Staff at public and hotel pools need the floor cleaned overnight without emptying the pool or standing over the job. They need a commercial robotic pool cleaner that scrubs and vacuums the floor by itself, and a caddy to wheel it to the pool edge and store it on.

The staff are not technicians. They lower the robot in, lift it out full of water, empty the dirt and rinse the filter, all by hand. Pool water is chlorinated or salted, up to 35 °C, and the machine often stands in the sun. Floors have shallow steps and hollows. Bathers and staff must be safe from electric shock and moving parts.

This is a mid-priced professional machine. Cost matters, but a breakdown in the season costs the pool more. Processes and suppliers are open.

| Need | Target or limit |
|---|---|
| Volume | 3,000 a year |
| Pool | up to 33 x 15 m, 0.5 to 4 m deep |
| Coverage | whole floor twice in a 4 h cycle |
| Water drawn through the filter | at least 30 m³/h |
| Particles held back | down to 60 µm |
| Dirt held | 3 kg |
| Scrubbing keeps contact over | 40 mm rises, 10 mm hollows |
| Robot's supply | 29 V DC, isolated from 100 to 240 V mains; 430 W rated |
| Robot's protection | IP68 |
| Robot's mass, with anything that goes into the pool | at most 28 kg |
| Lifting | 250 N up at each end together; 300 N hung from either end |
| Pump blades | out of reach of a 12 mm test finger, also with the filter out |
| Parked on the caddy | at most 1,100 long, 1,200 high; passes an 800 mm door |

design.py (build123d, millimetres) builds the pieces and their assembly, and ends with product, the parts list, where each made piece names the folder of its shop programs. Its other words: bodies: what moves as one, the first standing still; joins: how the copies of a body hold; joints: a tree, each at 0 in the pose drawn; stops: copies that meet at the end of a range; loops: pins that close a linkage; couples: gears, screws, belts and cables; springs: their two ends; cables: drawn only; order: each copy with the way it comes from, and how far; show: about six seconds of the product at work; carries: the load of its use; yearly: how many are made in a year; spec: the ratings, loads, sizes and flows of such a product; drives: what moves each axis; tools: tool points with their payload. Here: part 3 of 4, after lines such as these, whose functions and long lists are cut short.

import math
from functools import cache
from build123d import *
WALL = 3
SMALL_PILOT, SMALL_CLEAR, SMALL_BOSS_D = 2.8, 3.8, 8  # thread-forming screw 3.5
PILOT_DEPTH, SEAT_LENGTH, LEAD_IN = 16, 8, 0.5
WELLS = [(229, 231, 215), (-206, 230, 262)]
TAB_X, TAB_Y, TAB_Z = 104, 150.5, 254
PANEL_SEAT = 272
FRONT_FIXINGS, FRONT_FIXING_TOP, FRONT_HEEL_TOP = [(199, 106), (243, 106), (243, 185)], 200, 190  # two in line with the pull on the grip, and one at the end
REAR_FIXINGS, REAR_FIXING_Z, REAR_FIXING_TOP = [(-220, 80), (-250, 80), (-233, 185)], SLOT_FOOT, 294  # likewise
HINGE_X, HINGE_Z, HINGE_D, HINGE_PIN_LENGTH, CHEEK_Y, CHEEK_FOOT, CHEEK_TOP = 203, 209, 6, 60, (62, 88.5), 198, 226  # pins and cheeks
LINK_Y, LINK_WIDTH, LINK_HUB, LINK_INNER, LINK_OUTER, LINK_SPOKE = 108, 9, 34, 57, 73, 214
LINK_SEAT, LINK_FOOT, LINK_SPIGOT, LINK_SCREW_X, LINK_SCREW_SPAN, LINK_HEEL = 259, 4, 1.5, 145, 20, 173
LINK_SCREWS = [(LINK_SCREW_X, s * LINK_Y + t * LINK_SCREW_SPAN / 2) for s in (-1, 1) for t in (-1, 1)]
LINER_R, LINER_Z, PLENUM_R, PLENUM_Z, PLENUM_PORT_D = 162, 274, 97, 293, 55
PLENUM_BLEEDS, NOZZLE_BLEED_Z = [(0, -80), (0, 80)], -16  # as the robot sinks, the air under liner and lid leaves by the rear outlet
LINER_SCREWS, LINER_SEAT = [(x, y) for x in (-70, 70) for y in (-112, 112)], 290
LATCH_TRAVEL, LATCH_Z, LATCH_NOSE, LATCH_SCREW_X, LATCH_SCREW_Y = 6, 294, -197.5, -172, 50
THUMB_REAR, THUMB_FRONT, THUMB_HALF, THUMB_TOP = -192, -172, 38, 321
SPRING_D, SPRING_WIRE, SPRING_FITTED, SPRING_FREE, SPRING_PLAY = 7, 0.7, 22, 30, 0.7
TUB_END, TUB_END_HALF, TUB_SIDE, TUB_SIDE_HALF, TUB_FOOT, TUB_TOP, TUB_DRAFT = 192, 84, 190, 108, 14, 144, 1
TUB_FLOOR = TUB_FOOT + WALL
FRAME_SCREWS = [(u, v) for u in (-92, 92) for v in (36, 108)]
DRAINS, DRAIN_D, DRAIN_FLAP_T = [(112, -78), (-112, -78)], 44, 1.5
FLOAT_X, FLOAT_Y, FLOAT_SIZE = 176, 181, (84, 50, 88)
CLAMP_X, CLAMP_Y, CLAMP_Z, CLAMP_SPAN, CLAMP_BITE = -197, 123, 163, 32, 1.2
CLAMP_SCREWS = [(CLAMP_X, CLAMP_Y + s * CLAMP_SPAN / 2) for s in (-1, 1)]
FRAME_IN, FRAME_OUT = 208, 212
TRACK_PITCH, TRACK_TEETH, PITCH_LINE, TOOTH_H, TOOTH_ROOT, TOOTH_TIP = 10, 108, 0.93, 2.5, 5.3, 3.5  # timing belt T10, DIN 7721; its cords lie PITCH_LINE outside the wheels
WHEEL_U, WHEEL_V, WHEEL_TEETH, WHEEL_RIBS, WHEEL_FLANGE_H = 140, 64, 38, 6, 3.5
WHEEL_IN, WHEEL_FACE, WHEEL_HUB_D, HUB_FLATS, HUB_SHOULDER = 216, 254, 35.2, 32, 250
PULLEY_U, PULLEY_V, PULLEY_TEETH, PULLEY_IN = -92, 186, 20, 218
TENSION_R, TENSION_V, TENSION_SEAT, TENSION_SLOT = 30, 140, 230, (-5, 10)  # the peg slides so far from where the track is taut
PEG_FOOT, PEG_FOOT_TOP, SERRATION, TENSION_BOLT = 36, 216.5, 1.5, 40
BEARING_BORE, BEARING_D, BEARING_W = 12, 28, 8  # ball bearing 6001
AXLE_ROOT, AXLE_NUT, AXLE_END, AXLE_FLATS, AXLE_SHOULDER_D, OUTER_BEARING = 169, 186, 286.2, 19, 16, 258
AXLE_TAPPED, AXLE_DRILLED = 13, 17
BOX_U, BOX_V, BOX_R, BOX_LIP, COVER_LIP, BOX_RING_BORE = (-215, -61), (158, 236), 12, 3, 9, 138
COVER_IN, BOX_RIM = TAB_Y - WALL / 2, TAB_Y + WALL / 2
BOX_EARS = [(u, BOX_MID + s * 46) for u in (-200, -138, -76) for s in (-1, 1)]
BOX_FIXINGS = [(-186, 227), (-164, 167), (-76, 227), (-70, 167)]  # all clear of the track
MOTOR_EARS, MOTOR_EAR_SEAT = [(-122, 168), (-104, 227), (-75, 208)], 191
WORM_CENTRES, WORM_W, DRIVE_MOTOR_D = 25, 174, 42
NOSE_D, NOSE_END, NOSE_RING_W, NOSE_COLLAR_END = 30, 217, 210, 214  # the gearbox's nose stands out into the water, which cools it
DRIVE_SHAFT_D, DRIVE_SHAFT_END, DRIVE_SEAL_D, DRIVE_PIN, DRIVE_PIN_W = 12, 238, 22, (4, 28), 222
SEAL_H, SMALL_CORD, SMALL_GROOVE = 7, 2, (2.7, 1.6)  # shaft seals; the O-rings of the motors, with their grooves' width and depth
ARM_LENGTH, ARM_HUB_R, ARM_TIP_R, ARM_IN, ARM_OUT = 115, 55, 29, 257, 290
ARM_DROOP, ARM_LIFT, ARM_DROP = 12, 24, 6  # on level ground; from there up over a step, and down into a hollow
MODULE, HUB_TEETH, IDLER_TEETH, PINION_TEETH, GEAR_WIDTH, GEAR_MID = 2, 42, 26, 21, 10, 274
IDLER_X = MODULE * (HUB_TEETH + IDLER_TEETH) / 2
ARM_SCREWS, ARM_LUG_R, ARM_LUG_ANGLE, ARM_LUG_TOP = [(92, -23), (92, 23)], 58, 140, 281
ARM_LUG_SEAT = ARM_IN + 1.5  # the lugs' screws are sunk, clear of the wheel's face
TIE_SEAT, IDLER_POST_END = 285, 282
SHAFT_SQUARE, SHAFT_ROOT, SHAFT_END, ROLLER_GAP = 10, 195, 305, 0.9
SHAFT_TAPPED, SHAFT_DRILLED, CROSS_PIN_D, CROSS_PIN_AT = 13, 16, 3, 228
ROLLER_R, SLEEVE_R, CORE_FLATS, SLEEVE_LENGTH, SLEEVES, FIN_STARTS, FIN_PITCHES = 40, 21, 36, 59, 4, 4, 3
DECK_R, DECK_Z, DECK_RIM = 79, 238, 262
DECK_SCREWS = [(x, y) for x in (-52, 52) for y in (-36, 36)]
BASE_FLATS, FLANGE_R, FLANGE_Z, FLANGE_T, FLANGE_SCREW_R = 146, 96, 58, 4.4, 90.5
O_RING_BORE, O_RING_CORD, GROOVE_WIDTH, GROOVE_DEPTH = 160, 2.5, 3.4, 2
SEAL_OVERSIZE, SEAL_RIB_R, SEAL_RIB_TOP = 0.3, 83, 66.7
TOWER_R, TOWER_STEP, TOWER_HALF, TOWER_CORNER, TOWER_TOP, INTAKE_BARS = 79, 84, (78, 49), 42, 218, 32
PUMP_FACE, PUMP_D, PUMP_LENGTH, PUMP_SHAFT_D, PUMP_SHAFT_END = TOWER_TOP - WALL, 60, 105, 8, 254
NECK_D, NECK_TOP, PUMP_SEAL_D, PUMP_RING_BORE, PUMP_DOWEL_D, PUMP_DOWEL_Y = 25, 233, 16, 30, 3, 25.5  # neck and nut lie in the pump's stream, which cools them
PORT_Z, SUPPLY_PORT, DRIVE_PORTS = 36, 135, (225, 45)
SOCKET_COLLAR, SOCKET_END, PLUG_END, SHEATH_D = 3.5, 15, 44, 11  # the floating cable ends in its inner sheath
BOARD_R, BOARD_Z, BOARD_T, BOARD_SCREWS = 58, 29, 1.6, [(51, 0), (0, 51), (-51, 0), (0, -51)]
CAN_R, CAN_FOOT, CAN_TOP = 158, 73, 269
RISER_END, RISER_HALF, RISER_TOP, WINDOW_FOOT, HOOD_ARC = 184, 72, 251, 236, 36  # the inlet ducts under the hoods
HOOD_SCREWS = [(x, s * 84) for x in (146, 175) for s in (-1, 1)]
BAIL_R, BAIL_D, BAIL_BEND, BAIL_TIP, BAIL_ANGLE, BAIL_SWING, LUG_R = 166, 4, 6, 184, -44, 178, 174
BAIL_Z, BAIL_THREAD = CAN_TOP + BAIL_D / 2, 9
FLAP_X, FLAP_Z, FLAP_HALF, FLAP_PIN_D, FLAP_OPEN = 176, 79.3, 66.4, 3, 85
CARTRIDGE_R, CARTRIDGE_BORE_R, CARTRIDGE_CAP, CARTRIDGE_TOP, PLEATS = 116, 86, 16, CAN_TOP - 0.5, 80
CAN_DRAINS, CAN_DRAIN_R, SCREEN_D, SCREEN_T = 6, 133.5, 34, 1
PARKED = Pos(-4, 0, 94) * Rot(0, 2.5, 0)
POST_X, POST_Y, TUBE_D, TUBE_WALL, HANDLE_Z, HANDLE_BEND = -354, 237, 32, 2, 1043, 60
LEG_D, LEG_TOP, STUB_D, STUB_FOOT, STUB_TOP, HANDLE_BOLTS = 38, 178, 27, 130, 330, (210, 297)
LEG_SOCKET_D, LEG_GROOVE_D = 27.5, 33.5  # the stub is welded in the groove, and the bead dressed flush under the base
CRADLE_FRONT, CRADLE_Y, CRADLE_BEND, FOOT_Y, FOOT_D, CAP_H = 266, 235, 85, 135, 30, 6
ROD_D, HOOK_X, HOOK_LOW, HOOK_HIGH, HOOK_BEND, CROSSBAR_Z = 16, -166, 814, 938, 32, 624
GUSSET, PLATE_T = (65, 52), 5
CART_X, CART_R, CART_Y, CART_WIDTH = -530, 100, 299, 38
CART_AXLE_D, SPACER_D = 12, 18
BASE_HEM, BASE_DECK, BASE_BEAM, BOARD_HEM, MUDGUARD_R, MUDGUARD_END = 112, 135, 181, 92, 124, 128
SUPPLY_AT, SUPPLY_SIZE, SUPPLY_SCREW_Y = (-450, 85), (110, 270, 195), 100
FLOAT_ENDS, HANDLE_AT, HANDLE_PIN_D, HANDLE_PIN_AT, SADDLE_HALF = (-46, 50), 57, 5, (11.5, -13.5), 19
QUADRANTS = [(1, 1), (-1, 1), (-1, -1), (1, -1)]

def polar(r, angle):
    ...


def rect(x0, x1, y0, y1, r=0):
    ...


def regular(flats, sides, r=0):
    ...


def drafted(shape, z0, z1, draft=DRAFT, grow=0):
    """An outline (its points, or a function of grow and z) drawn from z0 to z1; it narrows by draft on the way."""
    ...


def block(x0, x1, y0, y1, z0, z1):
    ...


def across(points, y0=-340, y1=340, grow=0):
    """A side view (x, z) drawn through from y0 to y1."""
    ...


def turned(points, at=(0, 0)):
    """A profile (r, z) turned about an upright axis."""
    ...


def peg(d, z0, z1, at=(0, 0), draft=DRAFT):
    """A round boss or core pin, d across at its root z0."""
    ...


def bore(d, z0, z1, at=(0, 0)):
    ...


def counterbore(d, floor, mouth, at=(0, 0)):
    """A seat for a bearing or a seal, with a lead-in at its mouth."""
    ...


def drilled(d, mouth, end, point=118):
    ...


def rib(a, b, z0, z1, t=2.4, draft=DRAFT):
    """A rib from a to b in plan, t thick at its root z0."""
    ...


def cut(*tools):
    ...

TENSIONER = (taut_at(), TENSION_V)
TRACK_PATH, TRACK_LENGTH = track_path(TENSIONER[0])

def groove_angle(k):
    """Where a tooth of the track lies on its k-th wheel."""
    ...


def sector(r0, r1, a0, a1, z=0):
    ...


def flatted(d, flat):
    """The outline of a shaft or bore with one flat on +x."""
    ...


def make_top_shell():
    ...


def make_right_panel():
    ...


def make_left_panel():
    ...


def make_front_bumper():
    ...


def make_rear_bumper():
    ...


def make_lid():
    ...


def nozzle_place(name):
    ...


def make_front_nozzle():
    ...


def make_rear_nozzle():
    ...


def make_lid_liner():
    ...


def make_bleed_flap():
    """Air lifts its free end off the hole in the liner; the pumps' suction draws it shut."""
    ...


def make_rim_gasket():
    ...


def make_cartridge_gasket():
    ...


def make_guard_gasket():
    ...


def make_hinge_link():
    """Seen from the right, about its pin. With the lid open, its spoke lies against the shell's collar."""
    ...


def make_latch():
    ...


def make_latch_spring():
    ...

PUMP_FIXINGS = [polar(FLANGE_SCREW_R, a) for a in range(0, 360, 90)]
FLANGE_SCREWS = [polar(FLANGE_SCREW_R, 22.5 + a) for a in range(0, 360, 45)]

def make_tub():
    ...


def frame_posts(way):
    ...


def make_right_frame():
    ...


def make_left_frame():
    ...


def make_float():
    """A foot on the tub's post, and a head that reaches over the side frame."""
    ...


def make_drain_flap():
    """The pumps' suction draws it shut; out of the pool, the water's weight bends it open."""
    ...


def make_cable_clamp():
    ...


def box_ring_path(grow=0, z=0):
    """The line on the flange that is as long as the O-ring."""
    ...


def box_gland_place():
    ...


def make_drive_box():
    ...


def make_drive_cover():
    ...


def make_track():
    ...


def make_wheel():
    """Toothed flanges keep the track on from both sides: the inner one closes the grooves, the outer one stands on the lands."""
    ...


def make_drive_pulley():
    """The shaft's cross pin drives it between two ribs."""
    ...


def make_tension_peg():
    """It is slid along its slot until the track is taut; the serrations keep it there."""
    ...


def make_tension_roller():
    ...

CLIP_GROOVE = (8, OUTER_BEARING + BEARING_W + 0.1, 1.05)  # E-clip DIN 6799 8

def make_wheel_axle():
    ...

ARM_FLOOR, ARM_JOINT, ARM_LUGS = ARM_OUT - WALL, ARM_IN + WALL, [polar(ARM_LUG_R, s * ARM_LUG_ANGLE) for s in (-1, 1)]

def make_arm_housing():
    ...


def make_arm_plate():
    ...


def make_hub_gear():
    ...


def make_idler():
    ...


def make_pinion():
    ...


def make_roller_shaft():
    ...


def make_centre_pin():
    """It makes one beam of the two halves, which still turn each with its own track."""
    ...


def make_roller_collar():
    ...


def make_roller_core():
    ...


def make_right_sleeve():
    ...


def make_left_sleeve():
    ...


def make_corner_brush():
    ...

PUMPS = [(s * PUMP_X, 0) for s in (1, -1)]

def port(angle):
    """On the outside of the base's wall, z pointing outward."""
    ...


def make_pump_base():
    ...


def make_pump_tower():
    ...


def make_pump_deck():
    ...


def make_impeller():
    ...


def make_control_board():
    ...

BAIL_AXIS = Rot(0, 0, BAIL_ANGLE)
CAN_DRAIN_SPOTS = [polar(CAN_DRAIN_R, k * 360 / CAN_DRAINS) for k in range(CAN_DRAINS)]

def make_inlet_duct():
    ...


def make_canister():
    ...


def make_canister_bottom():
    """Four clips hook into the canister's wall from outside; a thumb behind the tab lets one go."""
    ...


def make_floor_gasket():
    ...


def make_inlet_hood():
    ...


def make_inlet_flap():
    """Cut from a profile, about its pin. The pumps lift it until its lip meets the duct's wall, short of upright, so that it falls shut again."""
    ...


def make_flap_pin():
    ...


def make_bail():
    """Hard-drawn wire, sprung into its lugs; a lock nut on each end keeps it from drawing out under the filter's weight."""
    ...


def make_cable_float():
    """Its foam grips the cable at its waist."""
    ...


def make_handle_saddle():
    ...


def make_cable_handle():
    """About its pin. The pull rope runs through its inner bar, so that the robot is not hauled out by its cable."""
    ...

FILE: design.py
# ---- Caddy

def tube(points, bend, d, wall):
    """A tube bent through the corner points."""
    with BuildPart() as part:
        with BuildLine():
            FilletPolyline(*points, radius=bend) if len(points) > 2 else Line(*points)
        with BuildSketch(Plane(points[0], z_dir=Vector(points[1]) - Vector(points[0]))):
            Circle(d / 2)
            Circle(d / 2 - wall, mode=Mode.SUBTRACT)
        sweep()
    return part.part


HANDLE_PATH = [(0, -POST_Y, BASE_BEAM), (0, -POST_Y, HANDLE_Z), (0, POST_Y, HANDLE_Z), (0, POST_Y, BASE_BEAM)]
HOOK_ROOT = TUBE_D / 2 - 8
HOOK_PATH = [(x, s * POST_Y, z) for s in (-1, 1) for x, z in [(HOOK_ROOT, HOOK_LOW), (HOOK_X - POST_X, HOOK_LOW), (HOOK_X - POST_X, HOOK_HIGH)][::-s]]
LEG_AXIS = PARKED.inverse() * Pos(POST_X, 0, 93)
CRADLE_REAR = LEG_AXIS.position.X + 9
CRADLE_PATH = [(x, y, -TUBE_D / 2) for x, y in ((CRADLE_REAR, -CRADLE_Y), (CRADLE_FRONT, -CRADLE_Y), (CRADLE_FRONT, CRADLE_Y), (CRADLE_REAR, CRADLE_Y))]
FOOT_AT = (PARKED * Pos(CRADLE_FRONT, 0, -TUBE_D / 2)).position
FOOT_TOP = FOOT_AT.Z - 5
CROSSBAR_HALF, CROSSBAR_HOLES = POST_Y - 13, (-70, 70)


def make_caddy_handle():
    with BuildPart() as handle:
        add(tube(HANDLE_PATH, HANDLE_BEND, TUBE_D, TUBE_WALL))
        for s in (-1, 1):
            cut([Plane.YZ * bore(6.6, -20, 20, (s * POST_Y, z)) for z in HANDLE_BOLTS])
            cut(Plane.YZ * bore(ROD_D + 0.2, 0, 20, (s * POST_Y, HOOK_LOW)))
    return handle.part


def make_cable_hook():
    return tube(HOOK_PATH, HOOK_BEND, ROD_D, TUBE_WALL)


def make_crossbar():
    with BuildPart() as bar:
        add(tube([(0, -CROSSBAR_HALF, 0), (0, CROSSBAR_HALF, 0)], 0, ROD_D, TUBE_WALL))
        cut([Plane.YZ * bore(5.5, -10, 10, (y, 0)) for y in CROSSBAR_HOLES], [bore(TUBE_D, -10, 10, (0, s * POST_Y)) for s in (-1, 1)])  # coped to the uprights
    return bar.part


GUSSET_OUTLINE = [(0, 0), (0, -GUSSET[1]), (4, -GUSSET[1]), (GUSSET[0], -4), (GUSSET[0], 0)]


def make_hook_gusset():
    with BuildPart() as gusset:
        with BuildSketch():
            Polygon(*GUSSET_OUTLINE, align=None)
        extrude(amount=WALL)
    return gusset.part


def make_cradle():
    with BuildPart() as cradle:
        add(tube(CRADLE_PATH, CRADLE_BEND, TUBE_D, TUBE_WALL))
        cut([LEG_AXIS * bore(LEG_D, -40, 40, (0, s * POST_Y)) for s in (-1, 1)])  # coped to the legs
    return cradle.part


def make_caddy_leg():
    with BuildPart() as leg:
        add(tube([(0, 0, CAP_H), (0, 0, LEG_TOP)], 0, LEG_D, (LEG_D - STUB_D) / 2))
        cut(drilled(LEG_SOCKET_D, LEG_TOP, STUB_FOOT), turned([(0, LEG_TOP), (LEG_GROOVE_D / 2, LEG_TOP), (0, LEG_TOP - LEG_GROOVE_D / 2)]))
    return leg.part


def make_leg_stub():
    with BuildPart() as stub:
        add(tube([(0, 0, STUB_FOOT), (0, 0, STUB_TOP)], 0, STUB_D, WALL))
        cut([Plane.YZ * bore(6.6, -20, 20, (0, z)) for z in HANDLE_BOLTS])
    return stub.part


def make_caddy_foot():
    with BuildPart() as foot:
        add(tube([(0, 0, CAP_H), (0, 0, FOOT_TOP)], 0, FOOT_D, TUBE_WALL))
        cut(Plane.XZ * bore(TUBE_D, -30, 30, (0, FOOT_AT.Z)))  # coped to the cradle
    return foot.part


BRACKET_OUTLINE = [(POST_X - LEG_D / 2, BASE_HEM), (CART_X - 34, BASE_HEM), (CART_X - 34, BASE_HEM - 24), (CART_X, BASE_HEM - 28), (POST_X - LEG_D / 2, BASE_HEM - 40)]


def make_axle_bracket():
    with BuildPart() as bracket:
        with BuildSketch():
            Polygon(*BRACKET_OUTLINE, align=None)
            with Locations((CART_X, CART_R)):
                Circle(CART_AXLE_D / 2 + 0.15, mode=Mode.SUBTRACT)
        extrude(amount=PLATE_T)
    return bracket.part


CART_AXLE_HALF, SPACER_FROM = CART_Y + 21, POST_Y + PLATE_T / 2 + 0.2
SPACER_LENGTH = CART_Y - CART_WIDTH / 2 - SPACER_FROM - 0.3


def make_caddy_axle():
    with BuildPart() as axle:
        Cylinder(CART_AXLE_D / 2, 2 * CART_AXLE_HALF)
    return axle.part

def make_axle_spacer():
    return ring(SPACER_D, CART_AXLE_D + 1, SPACER_LENGTH)


def caddy_base_body(wall):
    """Deck, beam, running boards and mudguards; with wall, the room under them."""
    def pad(x0, x1, y0, y1, top, r, edge):
        body = drafted(rect(x0, x1, y0, y1, r), 80 - wall, top - wall, 2, -wall)
        return body.fillet(edge - wall, body.edges().group_by(Axis.Z)[-1])
    parts = [pad(-560, -334, -276, 276, BASE_DECK, 20, 8), pad(POST_X - 33, POST_X + 33, -POST_Y - 33, POST_Y + 33, BASE_BEAM, 30, 7)]
    for s in (-1, 1):
        guard = turned([(0, -29 + wall), (MUDGUARD_R - wall, -25 + wall, 16 - wall), (MUDGUARD_R - wall, 25 - wall, 16 - wall), (0, 29 - wall)])
        parts += [pad(-440, -297, s * 262, s * (CART_Y + 24), 118, 14, 11), Pos(CART_X, s * CART_Y, CART_R) * Rot(90, 0, 0) * guard]
    return parts[0] + parts[1:]


def under_caddy_base(grow=0):
    """What is trimmed away below the base's hem, round the wheels and behind the mudguards."""
    x, z = polar(2 * MUDGUARD_R, MUDGUARD_END)
    parts = [block(-800, -200, -400, 400, -100, BOARD_HEM + grow), Plane.YZ * drafted([(-263, 50), (263, 50), (259, BASE_HEM), (-259, BASE_HEM)], -800, -200, 0, grow)]
    for s in (-1, 1):
        parts += [Plane.XZ * bore(2 * (CART_R + 5 + grow), s * 268, s * 400, (CART_X, CART_R)), across([(CART_X, CART_R), (CART_X + x, CART_R + z), (-800, 50), (CART_X, 50)], s * 268, s * 400, grow)]
    return parts


def make_caddy_base():
    with BuildPart() as base:
        add(caddy_base_body(0))
        ribs = [rib((x, -280), (x, 280), BASE_DECK, BASE_HEM + 4) for x in (-410, -490)] + [rib((-565, y), (POST_X - 30, y), BASE_DECK, BASE_HEM + 4) for y in (-160, -50, 60, 160)]
        cut(caddy_base_body(WALL) - ribs, *under_caddy_base())
        cut([bore(STUB_D + 0.6, LEG_TOP - 1, BASE_BEAM, (POST_X, s * POST_Y)) for s in (-1, 1)])
        cut([bore(5.5, BASE_DECK - WALL, BASE_DECK, (SUPPLY_AT[0], SUPPLY_AT[1] + s * SUPPLY_SCREW_Y)) for s in (-1, 1)])
    return base.part


# ---- Bought parts

def ring(d, hole, height):
    with BuildPart() as part:
        with BuildSketch():
            Circle(d / 2)
            Circle(hole / 2, mode=Mode.SUBTRACT)
        extrude(amount=height)
    return part.part


def screw(d, length, head_d, head_h, drive):
    """drive: "cross" or "socket" on a machine screw; "tapping" has a cross and a point."""
    point = 0.8 * d if drive == "tapping" else 0.1 * d
    with BuildPart() as part:
        with BuildSketch(Plane.XZ):
            with BuildLine():
                Polyline((0.3 * head_d, head_h), (0, head_h), (0, -length), (d * (0.1 if drive == "tapping" else 0.4), -length), (d / 2, point - length), (d / 2, 0), (head_d / 2, 0), (head_d / 2, head_h * (0.15 if drive == "socket" else 0.5)))
                RadiusArc((head_d / 2, head_h * (0.15 if drive == "socket" else 0.5)), (0.3 * head_d, head_h), -head_d / 2)
            make_face()
        revolve(axis=Axis.Z)
        with BuildSketch(Plane.XY.offset(head_h)):
            if drive == "socket":
                RegularPolygon(d / 3, 6, major_radius=False)
            else:
                Rectangle(d, d / 5)
                Rectangle(d / 5, d)
        extrude(amount=-0.55 * head_h, mode=Mode.SUBTRACT)
    return part.part


@cache
def tapping(d, length):
    return screw(d, length, round(1.9 * d, 1), round(0.83 * d, 1), "tapping")


def nut(d, flats, height, collar=0):
    with BuildPart() as part:
        with BuildSketch():
            RegularPolygon(flats / 2, 6, major_radius=False)
        extrude(amount=height)
        if collar:
            add(peg(flats - 1, height, height + collar, draft=20))
        cut(bore(d, 0, height + collar))
    return part.part


def gland(d, flats, height, cable):
    with BuildPart() as part:
        with BuildSketch():
            RegularPolygon(flats / 2, 6, major_radius=False)
        extrude(amount=3.5)
        add(turned([(0, -8), (d / 2, -8), (d / 2, 5.5), (flats / 2 + 0.8, 5.5), (flats / 2 + 0.8, height - 5), (flats / 2 - 1.5, height), (0, height)]))
        cut(bore(cable, -8, height))
    return part.part


def socket(d, flats):
    """A sealed panel socket: its lock nut goes on below the collar, its plug's ring above."""
    with BuildPart() as part:
        with BuildSketch():
            RegularPolygon(flats / 2, 6, major_radius=False)
        extrude(amount=SOCKET_COLLAR)
        add(bore(d, -8, SOCKET_END))
    return part.part


def socket_plug(d, outside, cable):
    with BuildPart() as part:
        add(turned([(0, SOCKET_COLLAR), (outside / 2, SOCKET_COLLAR), (outside / 2, SOCKET_END + 4), (outside / 2 - 1.5, SOCKET_END + 5), (cable / 2 + 3, PLUG_END), (0, PLUG_END)]))
        cut(bore(d, 0, SOCKET_END + 1))
    return part.part


def shaft_seal(d, shaft):
    return ring(d + SEAL_OVERSIZE, shaft - 0.6, SEAL_H)


def make_e_clip():
    with BuildPart() as clip:
        add(ring(16.3, CLIP_GROOVE[0], 1))
        cut(drafted([(0, -3.3), (9, -4.5), (9, 4.5), (0, 3.3)], 0, 1, 0))
    return clip.part


def o_ring(bore_d, cord):
    with BuildPart() as part:
        Torus((bore_d + cord) / 2, cord / 2)
    return part.part


def dowel(d, length):
    """About its middle, and a little thicker than its hole, where it is pressed in."""
    r, end = d / 2 + 0.02, length / 2
    with BuildPart() as pin:
        add(turned([(0, -end), (r - 0.5, -end), (r, 1 - end), (r, end - 1), (r - 0.5, end), (0, end)]))
    return pin.part


def spring_pin(d, length):
    """About its middle, at the size to which it springs open."""
    r, inner, end = d / 2 + 0.04, 0.3 * d, length / 2
    with BuildPart() as pin:
        add(turned([(inner, -end), (r - 0.3, -end), (r, 0.8 - end), (r, end - 0.8), (r - 0.3, end), (inner, end)]))
    return pin.part


def make_tension_screw():
    """Cup square bolt DIN 603 M6: its square neck slides in the frame's slot."""
    with BuildPart() as bolt:
        add(turned([(0, 3.8), (4, 3.3), (8.2, 0.8), (8.2, 0), (3, 0), (3, 0.6 - TENSION_BOLT), (2.4, -TENSION_BOLT), (0, -TENSION_BOLT)]))
        add(drafted(regular(6.4, 4), 0, -3.8, 0))
    return bolt.part


def make_box_o_ring():
    with BuildPart() as part:
        path = box_ring_path()
        with BuildSketch(Plane(path @ 0, z_dir=path % 0)):
            Circle(O_RING_CORD / 2)
        sweep(path=path)
    return part.part


def make_hinge_pin():
    with BuildPart() as pin:
        r, end = HINGE_D / 2, -HINGE_PIN_LENGTH
        add(turned([(0, 3.6), (3, 3.2), (5.3, 1), (5.3, 0), (r, 0), (r, end / 2 - 1), (r + 0.02, end / 2 - 2), (r + 0.02, end + 2), (r - 0.8, end), (0, end)]))
    return pin.part


def make_gearmotor():
    shaft, worm_v, face, (groove, depth) = (PULLEY_U, PULLEY_V), PULLEY_V + WORM_CENTRES, FRAME_IN - WALL, SMALL_GROOVE
    with BuildPart() as motor:
        add([bore(47, WORM_W - 12, face, shaft), drafted(rect(PULLEY_U - 30, PULLEY_U + 12, worm_v - 16, worm_v + 11, 3), WORM_W - 12, WORM_W + 12, 0)])
        add(Plane.YZ * bore(DRIVE_MOTOR_D, PULLEY_U - 108, PULLEY_U - 28, (worm_v, WORM_W)))
        add([shape for at in MOTOR_EARS for shape in (rib(shaft, at, MOTOR_EAR_SEAT, MOTOR_EAR_SEAT - WALL, SMALL_BOSS_D - 1, 0), bore(SMALL_BOSS_D, MOTOR_EAR_SEAT, MOTOR_EAR_SEAT - WALL, at))])
        add(turned([(0, face), (NOSE_D / 2, face), (NOSE_D / 2, NOSE_END - 1), (NOSE_D / 2 - 1, NOSE_END), (0, NOSE_END)], shaft))
        cut(turned(rect(NOSE_D / 2 - depth, NOSE_D, NOSE_RING_W - groove / 2, NOSE_RING_W + groove / 2), shaft), counterbore(DRIVE_SEAL_D, NOSE_END - SEAL_H, NOSE_END, shaft))
        cut([bore(SMALL_CLEAR, MOTOR_EAR_SEAT, MOTOR_EAR_SEAT - WALL, at) for at in MOTOR_EARS], bore(DRIVE_SHAFT_D + 0.1, WORM_W - 6, NOSE_END, shaft))
    return motor.part


def make_gearmotor_shaft():
    r = DRIVE_SHAFT_D / 2
    with BuildPart() as shaft:
        add(turned([(0, WORM_W - 6), (r, WORM_W - 6), (r, DRIVE_SHAFT_END - 1.5), (r - 0.6, DRIVE_SHAFT_END), (0, DRIVE_SHAFT_END)]))
        cut(bore(5, DRIVE_SHAFT_END - 11, DRIVE_SHAFT_END), Plane.YZ * bore(DRIVE_PIN[0], -r, r, (0, DRIVE_PIN_W)))
    return shaft.part


def make_pump_motor():
    """Its neck holds the front bearing and two seals, with grease between their lips; a nut on it draws the face onto its O-ring."""
    r, tail, (groove, depth) = PUMP_D / 2, PUMP_FACE - PUMP_LENGTH, SMALL_GROOVE
    with BuildPart() as motor:
        add(turned([(0, tail - 5), (12, tail - 5), (12, tail), (r, tail, 3), (r, PUMP_FACE), (NECK_D / 2, PUMP_FACE), (NECK_D / 2, NECK_TOP - 1), (NECK_D / 2 - 1, NECK_TOP), (0, NECK_TOP)]))
        add(bore(PUMP_DOWEL_D, PUMP_FACE, PUMP_FACE + 4, (0, PUMP_DOWEL_Y)))
        cut(turned(rect(PUMP_RING_BORE / 2, PUMP_RING_BORE / 2 + groove, PUMP_FACE - depth, PUMP_FACE + 1)))
        cut(counterbore(PUMP_SEAL_D, NECK_TOP - 2 * SEAL_H, NECK_TOP), bore(PUMP_SHAFT_D + 0.1, PUMP_FACE - 30, NECK_TOP))
    return motor.part


def make_pump_shaft():
    with BuildPart() as shaft:
        add([bore(PUMP_SHAFT_D, PUMP_FACE - 30, DECK_Z), drafted(flatted(PUMP_SHAFT_D, 3), DECK_Z, PUMP_SHAFT_END, 0)])
        chamfer(shaft.edges().group_by(Axis.Z)[-1], LEAD_IN)
        cut(bore(4, PUMP_SHAFT_END - 12, PUMP_SHAFT_END))
    return shaft.part


def make_desiccant():
    with BuildPart() as bag:
        Box(50, 30, 8, align=(Align.CENTER, Align.CENTER, Align.MIN))
        fillet(bag.edges(), 3)
    return bag.part


def make_cartridge():
    with BuildPart() as cartridge:
        with BuildSketch(Plane.XY.offset(CAN_FOOT + 1)):
            Polygon(*[polar(CARTRIDGE_R - (2, 22)[k % 2], k * 180 / PLEATS) for k in range(2 * PLEATS)], align=None)
            Circle(CARTRIDGE_BORE_R + 3, mode=Mode.SUBTRACT)
        extrude(amount=CAN_TOP - CAN_FOOT - 4)
        add([turned(rect(CARTRIDGE_BORE_R, CARTRIDGE_R, CAN_FOOT, CAN_FOOT + CARTRIDGE_CAP, 0.5)), turned(rect(DECK_R + 1, CARTRIDGE_R, CAN_TOP - CARTRIDGE_CAP, CARTRIDGE_TOP, 4))])
        cut(bore(2 * CARTRIDGE_BORE_R + 2, CAN_TOP - 5, CAN_TOP), bore(2 * CARTRIDGE_BORE_R - 5, CAN_TOP - 10, CAN_TOP))
    return cartridge.part


def make_cart_rim():
    half = CART_WIDTH / 2
    with BuildPart() as rim:
        add(turned([(6.15, -half), (13, -half), (13, -2), (57, -2), (58, 3 - half), (62, 3 - half), (62, half - 2), (58, half - 2), (57, 2), (17, 2), (16, half - 5), (6.15, half - 5)]))
        with PolarLocations(0, 10):
            add(rib((15, 0), (58, 0), 1, half - 5, 4))
    return rim.part


def make_cart_tyre():
    half = CART_WIDTH / 2
    with BuildPart() as tyre:
        add(turned([(62, 2 - half), (68, -half), (CART_R, -half, 14), (CART_R, half, 14), (68, half), (62, half - 2)]))
        cut([turned(rect(CART_R - 3.5, CART_R + 1, z - 0.8, z + 0.8)) for z in (-9, -3, 3, 9)])
    return tyre.part


def make_hub_cap():
    with BuildPart() as cap:
        add(turned([(6, 0), (11, 0), (11, 9, 4), (0, 9), (0, 7), (6, 7)]))
    return cap.part


def tube_cap(d, inside):
    with BuildPart() as cap:
        add(turned([(0, 0), (d / 2, 0, 3), (d / 2, CAP_H), (inside / 2, CAP_H), (inside / 2, CAP_H + 14), (inside / 2 - 3, CAP_H + 14), (inside / 2 - 3, CAP_H), (0, CAP_H)]))
    return cap.part


def make_supply():
    length, width, height = SUPPLY_SIZE
    with BuildPart() as supply:
        add(drafted(rect(-length / 2, length / 2, -width / 2, width / 2, 18), 0, height, 1))
        fillet(supply.edges().group_by(Axis.Z)[-1], 12)
        cut(across(rect(-70, 70, height - 50, height - 22, 10), -55, 55) & block(-70, -25, -60, 60, 0, height), [bore(5, 0, 12, (0, s * SUPPLY_SCREW_Y)) for s in (-1, 1)])
        cut(Plane.XZ * bore(24, width / 2 - 16, width / 2 + 1, (25, 85)))
    return supply.part


def make_cable_plug():
    with BuildPart() as plug:
        add(turned([(0, -14), (12, -14), (12, 2.5), (19, 2.5), (19, 20, 3), (13, 20), (10, 42), (0, 42)]))
    return plug.part


def make_mains_plug():
    with BuildPart() as plug:
        Box(38, 46, 92)
        fillet(plug.edges(), 9)
        add([block(-19 - 16, -18, y - 0.8, y + 0.8, 6, 13) for y in (-6.5, 6.5)] + [Plane.YZ * bore(4.8, -38, -18, (0, -3))])
    return plug.part


def make_remote():
    with BuildPart() as remote:
        Box(24, 52, 115)
        fillet(remote.edges(), 8)
    return remote.part


def make_remote_holster():
    """A pocket with a clip that springs over the upright."""
    with BuildPart() as holster:
        add(drafted(rect(-46, -17, -28.5, 28.5, 10), -60, 0, 0))
        add(Solid.extrude(sector(TUBE_D / 2, TUBE_D / 2 + 3, 125, 345, -45), (0, 0, 30)))
        cut(drafted(rect(-43.7, -19.3, -26.2, 26.2, 8), -57.5, 0, 0))
    return holster.part


# ---- Places

FLIP, SIDEWAYS = Rot(180, 0, 0), Plane.XZ.location
SIDES = [PARKED * Rot(0, 0, a) * SIDEWAYS for a in (0, 180)]
SWINGS = [PARKED * Rot(0, 0, a) * Pos(WHEEL_U, 0, WHEEL_V) * Rot(0, ARM_DROOP, 0) for a in (0, 180)]
CORNERS = ["front right", "rear right", "front left", "rear left"]
ARMS = [SWINGS[0] * SIDEWAYS, SWINGS[1] * FLIP * SIDEWAYS, SWINGS[0] * FLIP * SIDEWAYS, SWINGS[1] * SIDEWAYS]
AXLES = [SIDES[side] * Pos(*TRACK_PATH[k][0]) for side, k in ((0, 0), (0, 3), (1, 3), (1, 0))]
WHEELS = [axle * Rot(0, 0, groove_angle(k)) for axle, k in zip(AXLES, (0, 3, 3, 0))]
PULLEYS = [side * Pos(PULLEY_U, PULLEY_V) * Rot(0, 0, groove_angle(2)) for side in SIDES]
TENSION_PLACES = [side * Pos(*TENSIONER) for side in SIDES]
HUB_ANGLES = [(arm.inverse() * wheel).orientation.Z for arm, wheel in zip(ARMS, WHEELS)]
IDLERS = [arm * Pos(IDLER_X, 0) * Rot(0, 0, 180 + (180 - a * HUB_TEETH) / IDLER_TEETH) for arm, a in zip(ARMS, HUB_ANGLES)]
ROLLERS = [arm * Pos(ARM_LENGTH, 0) * Rot(0, 0, 180 + a * HUB_TEETH / PINION_TEETH) for arm, a in zip(ARMS, HUB_ANGLES)]
BEARINGS = [axle * Pos(0, 0, w) for axle in AXLES for w in (WHEEL_IN, OUTER_BEARING)] + [place * Pos(0, 0, TENSION_SEAT) for place in TENSION_PLACES]
PUMP_PLACES = [PARKED * Pos(*at) for at in PUMPS]
BOX_GLANDS, SUPPLY_SOCKET, DRIVE_SOCKETS = [side * box_gland_place() for side in SIDES], PARKED * port(SUPPLY_PORT), [PARKED * port(a) for a in DRIVE_PORTS]
CAN_ENDS = [PARKED * Rot(0, 0, a) for a in (0, 180)]
FLAPS = [end * Pos(FLAP_X, 0, FLAP_Z) for end in CAN_ENDS]
BAIL = PARKED * BAIL_AXIS * Pos(0, 0, BAIL_Z)
BAIL_ENDS = [BAIL * Rot(0, 0, a) * Pos(LUG_R + WALL + 0.3, 0) * Rot(0, 90, 0) for a in (0, 180)]
HINGE = PARKED * Pos(HINGE_X, 0, HINGE_Z)
LATCH_SPRING = PARKED * Pos(THUMB_FRONT - 0.1, 0, LATCH_Z + SPRING_D / 2 + 0.1) * Rot(0, 90, 0)
CART_WHEELS = [Pos(CART_X, s * CART_Y, CART_R) * Rot(-90 * s, 0, 0) for s in (-1, 1)]
POSTS = [Pos(POST_X, s * POST_Y) for s in (-1, 1)]
FEET = [Pos(FOOT_AT.X, s * FOOT_Y) for s in (-1, 1)]
SUPPLY = Pos(*SUPPLY_AT, BASE_DECK)
PLUG = SUPPLY * Pos(25, -SUPPLY_SIZE[1] / 2, 85) * Rot(90, 0, 0)
CABLE_FLOAT = Pos(-256, -200, 441) * Rot(66, 0, 0)
SADDLE = CABLE_FLOAT * Pos(0, 0, HANDLE_AT) * Rot(0, 0, 235) * Rot(0, -90, 0)
CABLE_HANDLE = SADDLE * Pos(HANDLE_PIN_AT[0], 0, HANDLE_PIN_AT[1]) * Rot(0, 90, 0)
MAINS_PLUG = Pos(-288, -306, 497) * Rot(0, 0, 45)
HOLSTER = POSTS[0] * Pos(0, 0, 802)


def spot(place, x=0, y=0, z=0):
    return [round(v, 3) for v in (place * Pos(x, y, z)).position]


def way(place, x=0, y=0, z=1):
    return [round(v, 6) for v in (place * Pos(x, y, z)).position - place.position]


def screws(places, spots, z, turn=Rot(0, 0, 0)):
    return [place * Pos(*at, z) * turn for place in places for at in spots]


def each(places, part):
    return [place * part for place in places]


if __name__ == "__main__":
    large, small = tapping(4.2, 16), tapping(3.5, 13)
    centre, robot = [(0, 0)], [PARKED]
    washer5, socket5 = ring(15, 5.3, 1.2), screw(5, 12, 9.5, 2.75, "socket")
    right_sleeve, left_sleeve = make_right_sleeve(), make_left_sleeve()
    sleeve_places = [Pos(0, 0, ROLLER_GAP + k * SLEEVE_LENGTH) for k in range(SLEEVES)]
    assembly = Compound(children=[
        PARKED * make_tub(),  # Tub-1
        SIDES[0] * make_right_frame(),  # Right frame-1
        SIDES[1] * make_left_frame(),  # Left frame-1
        *each(screws(SIDES, FRAME_SCREWS, FRAME_IN), large),  # Frame screw
        *each([PARKED * Rot(0, 0, a) * Pos(FLOAT_X, -FLOAT_Y, TUB_TOP) for a in (180, 0)], make_float()),  # Float
        *each(screws(robot, [(s * FLOAT_X, -s * FLOAT_Y) for s in (-1, 1)], TUB_TOP + FLOAT_SIZE[2]), ring(25, 4.5, 1.2)),  # Float washer
        *each(screws(robot, [(s * FLOAT_X, -s * FLOAT_Y) for s in (-1, 1)], TUB_TOP + FLOAT_SIZE[2] + 1.2), large),  # Float screw
        *each(screws(robot, DRAINS, TUB_FOOT, FLIP) + screws(robot, CAN_DRAIN_SPOTS, CAN_FOOT - WALL, FLIP), make_drain_flap()),  # Drain flap
        *each(screws(robot, DRAINS, TUB_FOOT - 1.3, FLIP) + screws(robot, CAN_DRAIN_SPOTS, CAN_FOOT - WALL - 1.3, FLIP), small),  # Drain screw
        *each([PARKED * Pos(CLAMP_X, CLAMP_Y, CLAMP_Z), SADDLE], make_cable_clamp()),  # Cable clamp
        *each(screws(robot, CLAMP_SCREWS, CLAMP_Z - WALL, FLIP) + screws([SADDLE], [(0, s * CLAMP_SPAN / 2) for s in (-1, 1)], -WALL, FLIP), large),  # Clamp screw
        *each(SIDES, make_drive_box()),  # Drive box
        *each(SIDES, make_drive_cover()),  # Drive cover
        *each(screws(SIDES, centre, BOX_RIM + GROOVE_DEPTH / 2), make_box_o_ring()),  # Box O-ring
        *each(SIDES, make_gearmotor()),  # Gearmotor
        *each(PULLEYS, make_gearmotor_shaft()),  # Gearmotor shaft
        *each(screws(PULLEYS, centre, NOSE_END - SEAL_H), shaft_seal(DRIVE_SEAL_D, DRIVE_SHAFT_D)),  # Drive seal
        *each(screws(PULLEYS, centre, NOSE_RING_W), o_ring(NOSE_D - SMALL_GROOVE[1] - SMALL_CORD, SMALL_CORD)),  # Nose O-ring
        *each(screws(PULLEYS, centre, DRIVE_PIN_W, Rot(0, 90, 0)), spring_pin(*DRIVE_PIN)),  # Drive pin
        *each(screws(SIDES, MOTOR_EARS, MOTOR_EAR_SEAT - WALL, FLIP), small),  # Gearmotor screw
        *each(screws(SIDES, BOX_EARS, COVER_IN, FLIP), small),  # Drive cover screw
        *each(screws(SIDES, BOX_FIXINGS, FRAME_OUT), large),  # Drive box screw
        *each(BOX_GLANDS, gland(12, 15, 22, 6)),  # Box gland
        *each(screws(BOX_GLANDS + DRIVE_SOCKETS, centre, -WALL, FLIP), nut(12, 15, 4)),  # Small lock nut
        *each(PULLEYS, make_drive_pulley()),  # Drive pulley
        *each(screws(PULLEYS, centre, DRIVE_SHAFT_END + WALL), socket5),  # Pulley screw
        *each(SIDES, make_track()),  # Track
        *each(TENSION_PLACES, make_tension_roller()),  # Tension roller
        *each(TENSION_PLACES, make_tension_peg()),  # Tension peg
        *each(screws(TENSION_PLACES, centre, TENSION_SEAT + BEARING_W), ring(16, 6.4, 1.6)),  # Tension washer
        *each(screws(TENSION_PLACES, centre, FRAME_IN, FLIP), make_tension_screw()),  # Tension screw
        *each(screws(TENSION_PLACES, centre, TENSION_SEAT + BEARING_W + 1.6), nut(6, 10, 5.2, 1.8)),  # Tension nut
        *each(AXLES, make_wheel_axle()),  # Wheel axle
        *each(screws(AXLES, centre, AXLE_NUT, FLIP), ring(20, 10.5, 2)),  # Axle washer
        *each(screws(AXLES, centre, AXLE_NUT - 2, FLIP), nut(10, 16, 8.4, 3)),  # Axle nut
        *each(BEARINGS, ring(17.1, BEARING_BORE, BEARING_W)),  # Bearing inner ring
        *each(BEARINGS, ring(BEARING_D, 17.7, BEARING_W)),  # Bearing outer ring
        *each(WHEELS, make_wheel()),  # Wheel
        *each(screws(AXLES, centre, CLIP_GROOVE[1] + 0.02), make_e_clip()),  # Wheel clip
        *each(ARMS, make_arm_housing()),  # Arm housing
        *each(ARMS, make_arm_plate()),  # Arm plate
        *each([place for arm in ARMS for place in screws([arm], ARM_SCREWS, ARM_IN, FLIP) + screws([arm], ARM_LUGS, ARM_LUG_SEAT, FLIP)], small),  # Arm screw
        *each(WHEELS, make_hub_gear()),  # Hub gear
        *each(IDLERS, make_idler()),  # Idler
        *each(ROLLERS, make_pinion()),  # Pinion
        *each(screws(AXLES, centre, AXLE_END), ring(18, 6.4, 1.6)),  # Hub washer
        *each(screws(AXLES, centre, AXLE_END + 1.6), screw(6, 12, 10.5, 3.3, "socket")),  # Hub screw
        *each(screws(ARMS, [(IDLER_X, 0)], TIE_SEAT), large),  # Tie screw
        *each(ROLLERS, make_roller_shaft()),  # Roller shaft
        *each(ROLLERS, make_roller_core()),  # Roller core
        *each(screws(ROLLERS, centre, CROSS_PIN_AT, Rot(0, 90, 0)), spring_pin(CROSS_PIN_D, 32)),  # Cross pin
        *[ROLLERS[k] * place * right_sleeve for k in (1, 2) for place in sleeve_places],  # Right-hand sleeve
        *[ROLLERS[k] * place * left_sleeve for k in (0, 3) for place in sleeve_places],  # Left-hand sleeve
        *each(ROLLERS, make_roller_collar()),  # Roller collar
        *each(ROLLERS[:2], make_centre_pin()),  # Centre pin
        *each(screws(ROLLERS[:2], centre, -0.8), ring(30, 10.5, 1.6)),  # Thrust washer
        *each(ROLLERS, make_corner_brush()),  # Corner brush
        *each(screws(ROLLERS, centre, SHAFT_END), washer5),  # Brush washer
        *each(screws(ROLLERS, centre, SHAFT_END + 1.2), socket5),  # Brush screw
        PARKED * make_pump_base(),  # Pump base-1
        PARKED * make_pump_tower(),  # Pump tower-1
        PARKED * Pos(0, 0, FLANGE_Z - GROOVE_DEPTH / 2) * o_ring(O_RING_BORE, O_RING_CORD),  # Tower O-ring-1
        *each(screws(robot, FLANGE_SCREWS, FLANGE_Z + 4), large),  # Flange screw
        *each(screws(robot, PUMP_FIXINGS, FLANGE_Z + 4), tapping(4.2, 22)),  # Pump unit screw
        *each(DRIVE_SOCKETS, socket(12, 15)),  # Drive socket
        *each(DRIVE_SOCKETS, socket_plug(12, 15, 6)),  # Drive plug
        SUPPLY_SOCKET * socket(20, 24),  # Supply socket-1
        SUPPLY_SOCKET * socket_plug(20, 25, SHEATH_D),  # Robot plug-1
        SUPPLY_SOCKET * Pos(0, 0, -WALL) * FLIP * nut(20, 24, 5),  # Large lock nut-1
        PARKED * Pos(0, 0, BOARD_Z) * make_control_board(),  # Control board-1
        *each(screws(robot, BOARD_SCREWS, BOARD_Z + BOARD_T), tapping(2.9, 9.5)),  # Board screw
        PARKED * Pos(0, 0, TUB_FLOOR + WALL) * make_desiccant(),  # Desiccant bag-1
        *each(PUMP_PLACES, make_pump_motor()),  # Pump motor
        *each(PUMP_PLACES, make_pump_shaft()),  # Pump shaft
        *each(screws(PUMP_PLACES, centre, PUMP_FACE - SMALL_GROOVE[1] / 2), o_ring(PUMP_RING_BORE, SMALL_CORD)),  # Pump O-ring
        *each(screws(PUMP_PLACES, centre, TOWER_TOP), nut(NECK_D, 32, 8)),  # Pump nut
        *each([place * Pos(0, 0, NECK_TOP - k * SEAL_H) for place in PUMP_PLACES for k in (2, 1)], shaft_seal(PUMP_SEAL_D, PUMP_SHAFT_D)),  # Pump seal
        *each(PUMP_PLACES, make_impeller()),  # Impeller
        *each(screws(PUMP_PLACES, centre, PUMP_SHAFT_END + WALL), screw(4, 12, 8, 3.1, "cross")),  # Impeller screw
        PARKED * make_pump_deck(),  # Pump deck-1
        *each(screws(robot, DECK_SCREWS, DECK_Z + WALL), small),  # Deck screw
        PARKED * make_canister(),  # Canister-1
        *each(CAN_ENDS, make_inlet_duct()),  # Inlet duct
        PARKED * make_canister_bottom(),  # Canister bottom-1
        PARKED * Pos(0, 0, CAN_FOOT - WALL) * FLIP * make_floor_gasket(),  # Floor gasket-1
        *each(screws(robot, CAN_DRAIN_SPOTS, CAN_FOOT), ring(SCREEN_D, SMALL_BOSS_D, SCREEN_T)),  # Drain screen
        PARKED * make_cartridge(),  # Filter cartridge-1
        *each(CAN_ENDS, make_inlet_hood()),  # Inlet hood
        *each(screws(CAN_ENDS, HOOD_SCREWS, RISER_TOP + WALL), small),  # Hood screw
        *each([flap * SIDEWAYS for flap in FLAPS], make_inlet_flap()),  # Inlet flap
        *each([flap * SIDEWAYS for flap in FLAPS], make_flap_pin()),  # Flap pin
        BAIL * make_bail(),  # Bail-1
        *each(BAIL_ENDS, nut(4, 7, 3.2, 1.8)),  # Bail nut
        PARKED * make_front_bumper(),  # Front bumper-1
        *each(screws(robot, [(x, s * y) for x, y in FRONT_FIXINGS for s in (-1, 1)], TUB_TOP + WALL), large),  # Front bumper screw
        PARKED * make_rear_bumper(),  # Rear bumper-1
        *each(screws(robot, [(x, s * y) for x, y in REAR_FIXINGS for s in (-1, 1)], REAR_FIXING_Z - WALL, FLIP), large),  # Rear bumper screw
        PARKED * make_top_shell(),  # Top shell-1
        *each([PARKED * Pos(x, s * y, z + WALL) for x, y, z in WELLS for s in (-1, 1)] + screws(robot, [(sx * TAB_X, sy * TAB_Y) for sx, sy in QUADRANTS], TAB_Z + WALL), large),  # Shell screw
        PARKED * make_right_panel(),  # Right panel-1
        PARKED * make_left_panel(),  # Left panel-1
        *each(screws(SIDES[:1], frame_posts(1), PANEL_SEAT + WALL) + screws(SIDES[1:], frame_posts(-1), PANEL_SEAT + WALL), large),  # Panel screw
        PARKED * make_lid(),  # Lid-1
        PARKED * make_lid_liner(),  # Lid liner-1
        *each(screws(robot, PLENUM_BLEEDS, PLENUM_Z), make_bleed_flap()),  # Bleed flap
        *each(screws(robot, LINER_SCREWS, LINER_SEAT - WALL, FLIP), small),  # Liner screw
        PARKED * Pos(0, 0, LINER_Z) * FLIP * make_rim_gasket(),  # Rim gasket-1
        PARKED * Pos(0, 0, LINER_Z) * FLIP * make_cartridge_gasket(),  # Cartridge gasket-1
        *each(screws(PUMP_PLACES, centre, PLENUM_Z - WALL, FLIP), make_guard_gasket()),  # Guard gasket
        PARKED * nozzle_place("front") * make_front_nozzle(),  # Front nozzle-1
        PARKED * nozzle_place("rear") * make_rear_nozzle(),  # Rear nozzle-1
        *each([HINGE * Pos(0, s * LINK_Y) * SIDEWAYS for s in (-1, 1)], make_hinge_link()),  # Hinge link
        *each(screws(robot, LINK_SCREWS, LINK_SEAT - LINK_FOOT, FLIP), tapping(3.5, 16)),  # Link screw

        *each([HINGE * Pos(0, s * (CHEEK_Y[0] - 2)) * Rot(90 * s, 0, 0) for s in (-1, 1)], make_hinge_pin()),  # Hinge pin
        PARKED * make_latch(),  # Latch-1
        LATCH_SPRING * make_latch_spring(),  # Latch spring-1
        *each(screws(robot, [(LATCH_SCREW_X, s * LATCH_SCREW_Y) for s in (-1, 1)], LATCH_Z - WALL - 0.3, FLIP), ring(12, 4.3, 1)),  # Latch washer
        *each(screws(robot, [(LATCH_SCREW_X, s * LATCH_SCREW_Y) for s in (-1, 1)], LATCH_Z - WALL - 1.3, FLIP), small),  # Latch screw
        CABLE_FLOAT * make_cable_float(),  # Cable float-1
        CABLE_HANDLE * make_cable_handle(),  # Cable handle-1
        SADDLE * make_handle_saddle(),  # Handle saddle-1
        CABLE_HANDLE * SIDEWAYS * dowel(HANDLE_PIN_D, 50),  # Handle pin-1
        PARKED * make_cradle(),  # Cradle-1
        *each(POSTS, make_caddy_leg()),  # Caddy leg
        *each(POSTS, make_leg_stub()),  # Leg stub
        *each(FEET, make_caddy_foot()),  # Caddy foot
        *each(POSTS, tube_cap(LEG_D - 4, STUB_D + 0.8)),  # Leg cap
        *each(FEET, tube_cap(FOOT_D, FOOT_D - 2 * TUBE_WALL + 0.8)),  # Foot cap
        *each([Pos(0, s * POST_Y + PLATE_T / 2) * SIDEWAYS for s in (-1, 1)], make_axle_bracket()),  # Axle bracket
        Pos(CART_X, 0, CART_R) * SIDEWAYS * make_caddy_axle(),  # Caddy axle-1
        *each(screws(CART_WHEELS, centre, SPACER_FROM - CART_Y), make_axle_spacer()),  # Axle spacer
        *each(CART_WHEELS, make_cart_rim()),  # Caddy rim
        *each(CART_WHEELS, make_cart_tyre()),  # Caddy tyre
        *each(screws(CART_WHEELS, centre, CART_AXLE_HALF - CART_Y - 6.6), make_hub_cap()),  # Hub cap
        Pos(0, 0, 0) * make_caddy_base(),  # Caddy base-1
        Pos(POST_X, 0) * make_caddy_handle(),  # Caddy handle-1
        Pos(POST_X, 0) * make_cable_hook(),  # Cable hook-1
        Pos(POST_X, 0, CROSSBAR_Z) * make_crossbar(),  # Crossbar-1
        *each([place * Pos(TUBE_D / 2, WALL / 2, HOOK_LOW - ROD_D / 2) * SIDEWAYS for place in POSTS], make_hook_gusset()),  # Hook gusset
        *each([place * Pos(TUBE_D / 2, 0, z) * Rot(0, 90, 0) for place in POSTS for z in HANDLE_BOLTS], screw(6, 40, 10.5, 3.3, "socket")),  # Handle bolt
        *each([place * Pos(-TUBE_D / 2, 0, z) * Rot(0, -90, 0) for place in POSTS for z in HANDLE_BOLTS], nut(6, 10, 5.2, 1.8)),  # Handle nut
        SUPPLY * make_supply(),  # Power supply-1
        *each(screws([SUPPLY], [(0, s * SUPPLY_SCREW_Y) for s in (-1, 1)], -WALL, FLIP), socket5),  # Supply screw
        PLUG * make_cable_plug(),  # Cable plug-1
        MAINS_PLUG * make_mains_plug(),  # Mains plug-1
        HOLSTER * make_remote_holster(),  # Remote holster-1
        HOLSTER * Pos(-31.5, 0, 0) * make_remote(),  # Remote-1
    ])


# ---- Product

YELLOW, GREY, BLACK, WHITE, STEEL, PAINT = "#f7a90c plastic", "#4b4c52 plastic", "#17171a plastic", "#ece9df plastic", "stainless steel", "#c9cacc paint"
ACETAL, FILLED_PP, A4, ALUMINIUM = "acetal (POM)", "PP-GF30", "stainless steel 316", "aluminium 6061-T6"
MADE = [
    ("ASA", YELLOW, ["Top shell", "Right panel", "Left panel", "Lid", "Lid liner", "Arm housing", "Arm plate", "Tub", "Right frame", "Left frame", "Caddy base"]),
    ("ASA", GREY, ["Front bumper", "Rear bumper"]),
    ("ASA", BLACK, ["Front nozzle", "Rear nozzle", "Inlet hood"]),
    (FILLED_PP, BLACK, ["Drive box", "Drive cover", "Pump base", "Pump tower", "Pump deck", "Wheel", "Tension peg", "Roller collar", "Cable handle", "Handle saddle", "Cable clamp"]),
    ("PA6-GF30", BLACK, ["Hinge link"]),
    (FILLED_PP, WHITE, ["Impeller"]),
    (ACETAL, WHITE, ["Drive pulley", "Tension roller", "Hub gear", "Idler", "Pinion"]),
    (ACETAL, GREY, ["Latch"]),
    ("PC", "clear", ["Canister", "Inlet duct", "Canister bottom"]),
    ("PVC", BLACK, ["Roller core", "Inlet flap", "Axle spacer"]),
    ("rubber EPDM", "black rubber", ["Right-hand sleeve", "Left-hand sleeve", "Corner brush", "Drain flap", "Bleed flap", "Rim gasket", "Cartridge gasket"]),
    ("foam", "black rubber", ["Guard gasket", "Floor gasket"]),
    ("foam", BLACK, ["Float"]),
    ("foam", "#17549e plastic", ["Cable float"]),
    (A4, STEEL, ["Wheel axle", "Centre pin", "Roller shaft", "Flap pin", "Bail", "Caddy axle"]),
    ("stainless steel 304", STEEL, ["Latch spring"]),
    (ALUMINIUM, PAINT, ["Cradle", "Caddy leg", "Leg stub", "Caddy foot", "Caddy handle", "Cable hook", "Crossbar"]),
    ("aluminium 5052-H32", PAINT, ["Axle bracket", "Hook gusset"]),
    ("FR4", "green", ["Control board"]),
]
FASTENERS = {  # the machine screws in shafts and axles have a patch of thread locker
    "TAPPING 4.2x16": ["Frame screw", "Float screw", "Clamp screw", "Drive box screw", "Tie screw", "Flange screw", "Front bumper screw", "Rear bumper screw", "Shell screw", "Panel screw"],
    "TAPPING 3.5x13": ["Drain screw", "Gearmotor screw", "Drive cover screw", "Arm screw", "Deck screw", "Hood screw", "Liner screw", "Latch screw"],
    "TAPPING 4.2x22": ["Pump unit screw"], "TAPPING 3.5x16": ["Link screw"], "TAPPING 2.9x9.5": ["Board screw"],
    "ISO7380 M5x12": ["Pulley screw", "Brush screw", "Supply screw"], "ISO7380 M6x12": ["Hub screw"], "ISO7380 M6x40": ["Handle bolt"], "ISO7045 M4x12": ["Impeller screw"],
    "ISO7040 M10": ["Axle nut"], "ISO7040 M6": ["Handle nut", "Tension nut"], "ISO10511 M4": ["Bail nut"], "ISO7089 M10": ["Axle washer"], "DIN6799 8": ["Wheel clip"],
    "wide washer ISO 7093 M6": ["Hub washer"], "wide washer ISO 7093 M5": ["Brush washer"], "wide washer ISO 7093 M4": ["Latch washer"], "penny washer 6.4 x 16": ["Tension washer"], "penny washer 4.5 x 25": ["Float washer"],
    "half-length grooved pin with round head, 6 x 60": ["Hinge pin"], "spring pin ISO 8752 3 x 32": ["Cross pin"], "BEARING 6001": ["Bearing inner ring", "Bearing outer ring"],
    "cup square bolt DIN 603 M6 x 40": ["Tension screw"], "spring pin ISO 8752 4 x 28": ["Drive pin"], "grooved pin ISO 8740 5 x 50": ["Handle pin"],
}
GEARMOTOR = "DC motor 24 V 40 W with worm gearbox 50:1, centres 25, Hall sensor and hard-anodised nose 30 for a shaft seal, 65 rpm, 3.5 Nm at 2.3 A"
PUMP_MOTOR = "enclosed DC motor 24 V 90 W with threaded stainless neck M25 for two shaft seals and hard-chromed shaft, 2900 rpm, 0.3 Nm at 5 A"
CART_WHEEL = "cart wheel 200 x 38, plain bore 12"


def thread(d, pitch, start, end, male=False):
    return {"male": male, "d": d, "pitch": pitch, "from": start, "to": end}


def end_thread(d, pitch, z, depth, male=False):
    return thread(d, pitch, [0, 0, z], [0, 0, z - depth], male)


def ring_thread(d, end, male=False):
    """Between a socket and its plug's coupling ring."""
    return end_thread(d, 1, end, end - SOCKET_COLLAR, male)


def bought(name, material, finish, grams, *threads):
    return {"bought": name, "material": material, "finish": finish, "grams": grams, **({"threads": list(threads)} if threads else {})}


PIECES = {name: {"folder": name.lower().replace("-hand", "").replace(" ", "_"), "material": material, "finish": finish} for material, finish, names in MADE for name in names}
PIECES |= {name: {"bought": kind, "material": A4, "finish": STEEL} for kind, names in FASTENERS.items() for name in names}
PIECES |= {
    "Gearmotor": bought(GEARMOTOR, ALUMINIUM, "aluminium", 950),
    "Gearmotor shaft": bought(GEARMOTOR, A4, STEEL, 60, end_thread(5, 0.8, DRIVE_SHAFT_END, 11)),
    "Pump motor": bought(PUMP_MOTOR, A4, STEEL, 1350, end_thread(NECK_D, 1.5, NECK_TOP, NECK_TOP - PUMP_FACE - 1.5, True)),
    "Pump shaft": bought(PUMP_MOTOR, A4, STEEL, 27, end_thread(4, 0.7, PUMP_SHAFT_END, 12)),
    "Pump nut": bought("lock nut M25 x 1.5", A4, STEEL, 24, end_thread(NECK_D, 1.5, 8, 8)),
    "Drive seal": bought("twin-lip shaft seal 12 x 22 x 7", "rubber NBR", "black rubber", 4),
    "Pump seal": bought("pressure shaft seal 8 x 16 x 7, 3 bar at 3000 rpm", "rubber FKM", "black rubber", 2),
    "Nose O-ring": bought("O-ring 26 x 2", "rubber NBR", "black rubber", 0.4),
    "Pump O-ring": {"bought": f"ORING {PUMP_RING_BORE}x{SMALL_CORD}", "material": "rubber NBR", "finish": "black rubber"},
    "Track": bought(f"endless timing belt 32 T10 / {TRACK_TEETH * TRACK_PITCH} with aramid cords and a tread 2.5 thick", "TPU", "#d8b80e rubber", 230),
    "Drain screen": bought("framed mesh disc 34 x 8, 150 um", "PET", WHITE, 0.5),
    "Tower O-ring": {"bought": f"ORING {O_RING_BORE}x{O_RING_CORD}", "material": "rubber NBR", "finish": "black rubber"},
    "Box O-ring": bought(f"O-ring {BOX_RING_BORE} x {O_RING_CORD}, silicone, 40 Shore A", "silicone", "#b5442c rubber", 2.5),
    "Box gland": {"bought": "GLAND M12", "material": "PA6", "finish": BLACK},  # glands and sockets come with their sealing washers, which are not drawn
    "Small lock nut": bought("gland lock nut M12 x 1.5", "PA6", BLACK, 1, end_thread(12, 1.5, 4, 4)),
    "Large lock nut": bought("gland lock nut M20 x 1.5", "PA6", BLACK, 2, end_thread(20, 1.5, 5, 5)),
    "Drive socket": bought("panel socket M12, 5 poles, 4 A, IP68", "PA6", BLACK, 6, end_thread(12, 1.5, 0, 8, True), ring_thread(12, SOCKET_END, True)),
    "Drive plug": bought("cable plug M12, 5 poles, 4 A, IP68", "PA6", BLACK, 12, ring_thread(12, SOCKET_END + 1)),
    "Supply socket": bought("panel socket M20, 3 poles, 25 A, IP68", "PA6", BLACK, 14, end_thread(20, 1.5, 0, 8, True), ring_thread(20, SOCKET_END, True)),
    "Robot plug": bought("cable plug M20, 3 poles, 25 A, IP68, for cable of 7 to 12", "PA6", BLACK, 28, ring_thread(20, SOCKET_END + 1)),
    "Thrust washer": bought("nylon washer 10.5 x 30 x 1.6", "PA6", BLACK, 1.1),
    "Desiccant bag": bought("silica gel bag 10 g", "card", "#c9a36b paint", 10),
    "Filter cartridge": bought("pleated filter cartridge 232 x 172 x 196, 150 um mesh over 50 um fleece", "PET", WHITE, 1050),
    "Leg cap": bought("rubber tube foot for a bore of 27", "rubber EPDM", "black rubber", 10),
    "Foot cap": bought("rubber tube foot 30 x 2", "rubber EPDM", "black rubber", 8),
    "Caddy rim": bought(CART_WHEEL, "PP", "#a9a6a8 plastic", 160),
    "Caddy tyre": bought(CART_WHEEL, "rubber", "#26282a rubber", 540),
    "Hub cap": bought("push-on axle cap 12 with spring clip", A4, STEEL, 6),
    "Power supply": bought("isolating power supply, 100 to 240 V to 29 V DC 600 W, IP54, with on/off switch, fuse, cycle timer, radio receiver and one-wire data link", "ASA", YELLOW, 4800,
                           *(thread(5, 0.8, [0, s * SUPPLY_SCREW_Y, 0], [0, s * SUPPLY_SCREW_Y, 12]) for s in (-1, 1))),
    "Cable plug": bought("round plug, 3 poles, 25 A, IP67", "PA6", BLACK, 50),
    "Mains plug": bought("mains plug with ground-fault breaker", "PC", BLACK, 160),
    "Remote": bought("radio remote control", "ABS", BLACK, 110),
    "Remote holster": bought("remote holster with tube clip 32", "PP", BLACK, 28),
}
PIECES["Bail"] |= {"flexible": True, "threads": [thread(BAIL_D, 0.7, [s * BAIL_TIP, 0, 0], [s * (BAIL_TIP - BAIL_THREAD), 0, 0], True) for s in (-1, 1)]}
PIECES["Tension screw"]["threads"] = [end_thread(6, 1, -TENSION_BOLT, -18, True)]
PIECES["Wheel axle"]["threads"] = [end_thread(6, 1, AXLE_END, AXLE_TAPPED), thread(10, 1.5, [0, 0, AXLE_ROOT], [0, 0, AXLE_NUT - 1], True)]
PIECES["Roller shaft"]["threads"] = [end_thread(5, 0.8, SHAFT_END, SHAFT_TAPPED)]


def copies(name, *numbers):
    return [f"{name}-{n}" for n in numbers]


def batch(name, size, k=0):
    """The k-th run of size copies."""
    return copies(name, *range(k * size + 1, (k + 1) * size + 1))


def nth(k, *names):
    return [f"{name}-{k + 1}" for name in names]


def sleeves(k):
    return batch(("Left", "Right", "Right", "Left")[k] + "-hand sleeve", SLEEVES, k // 2)


def hinge(name, on, place, axis=(0, 0, 1), z=0, **more):
    return {"name": name, "type": "hinge", "on": on, "moves": name, "at": spot(place, z=z), "axis": way(place, *axis), **more}


ENDS, HANDS = ["front", "rear"], ["right", "left"]
UP, DOWN, FORWARD, ACROSS = way(PARKED), way(PARKED, z=-1), way(PARKED, 1, 0, 0), way(PARKED, 0, 1, 0)
BODIES, JOINTS, COUPLES, LOOPS, STOPS, JOINS, DRIVES = {"chassis": ["Tub-1"]}, [], [], [], [], [], []
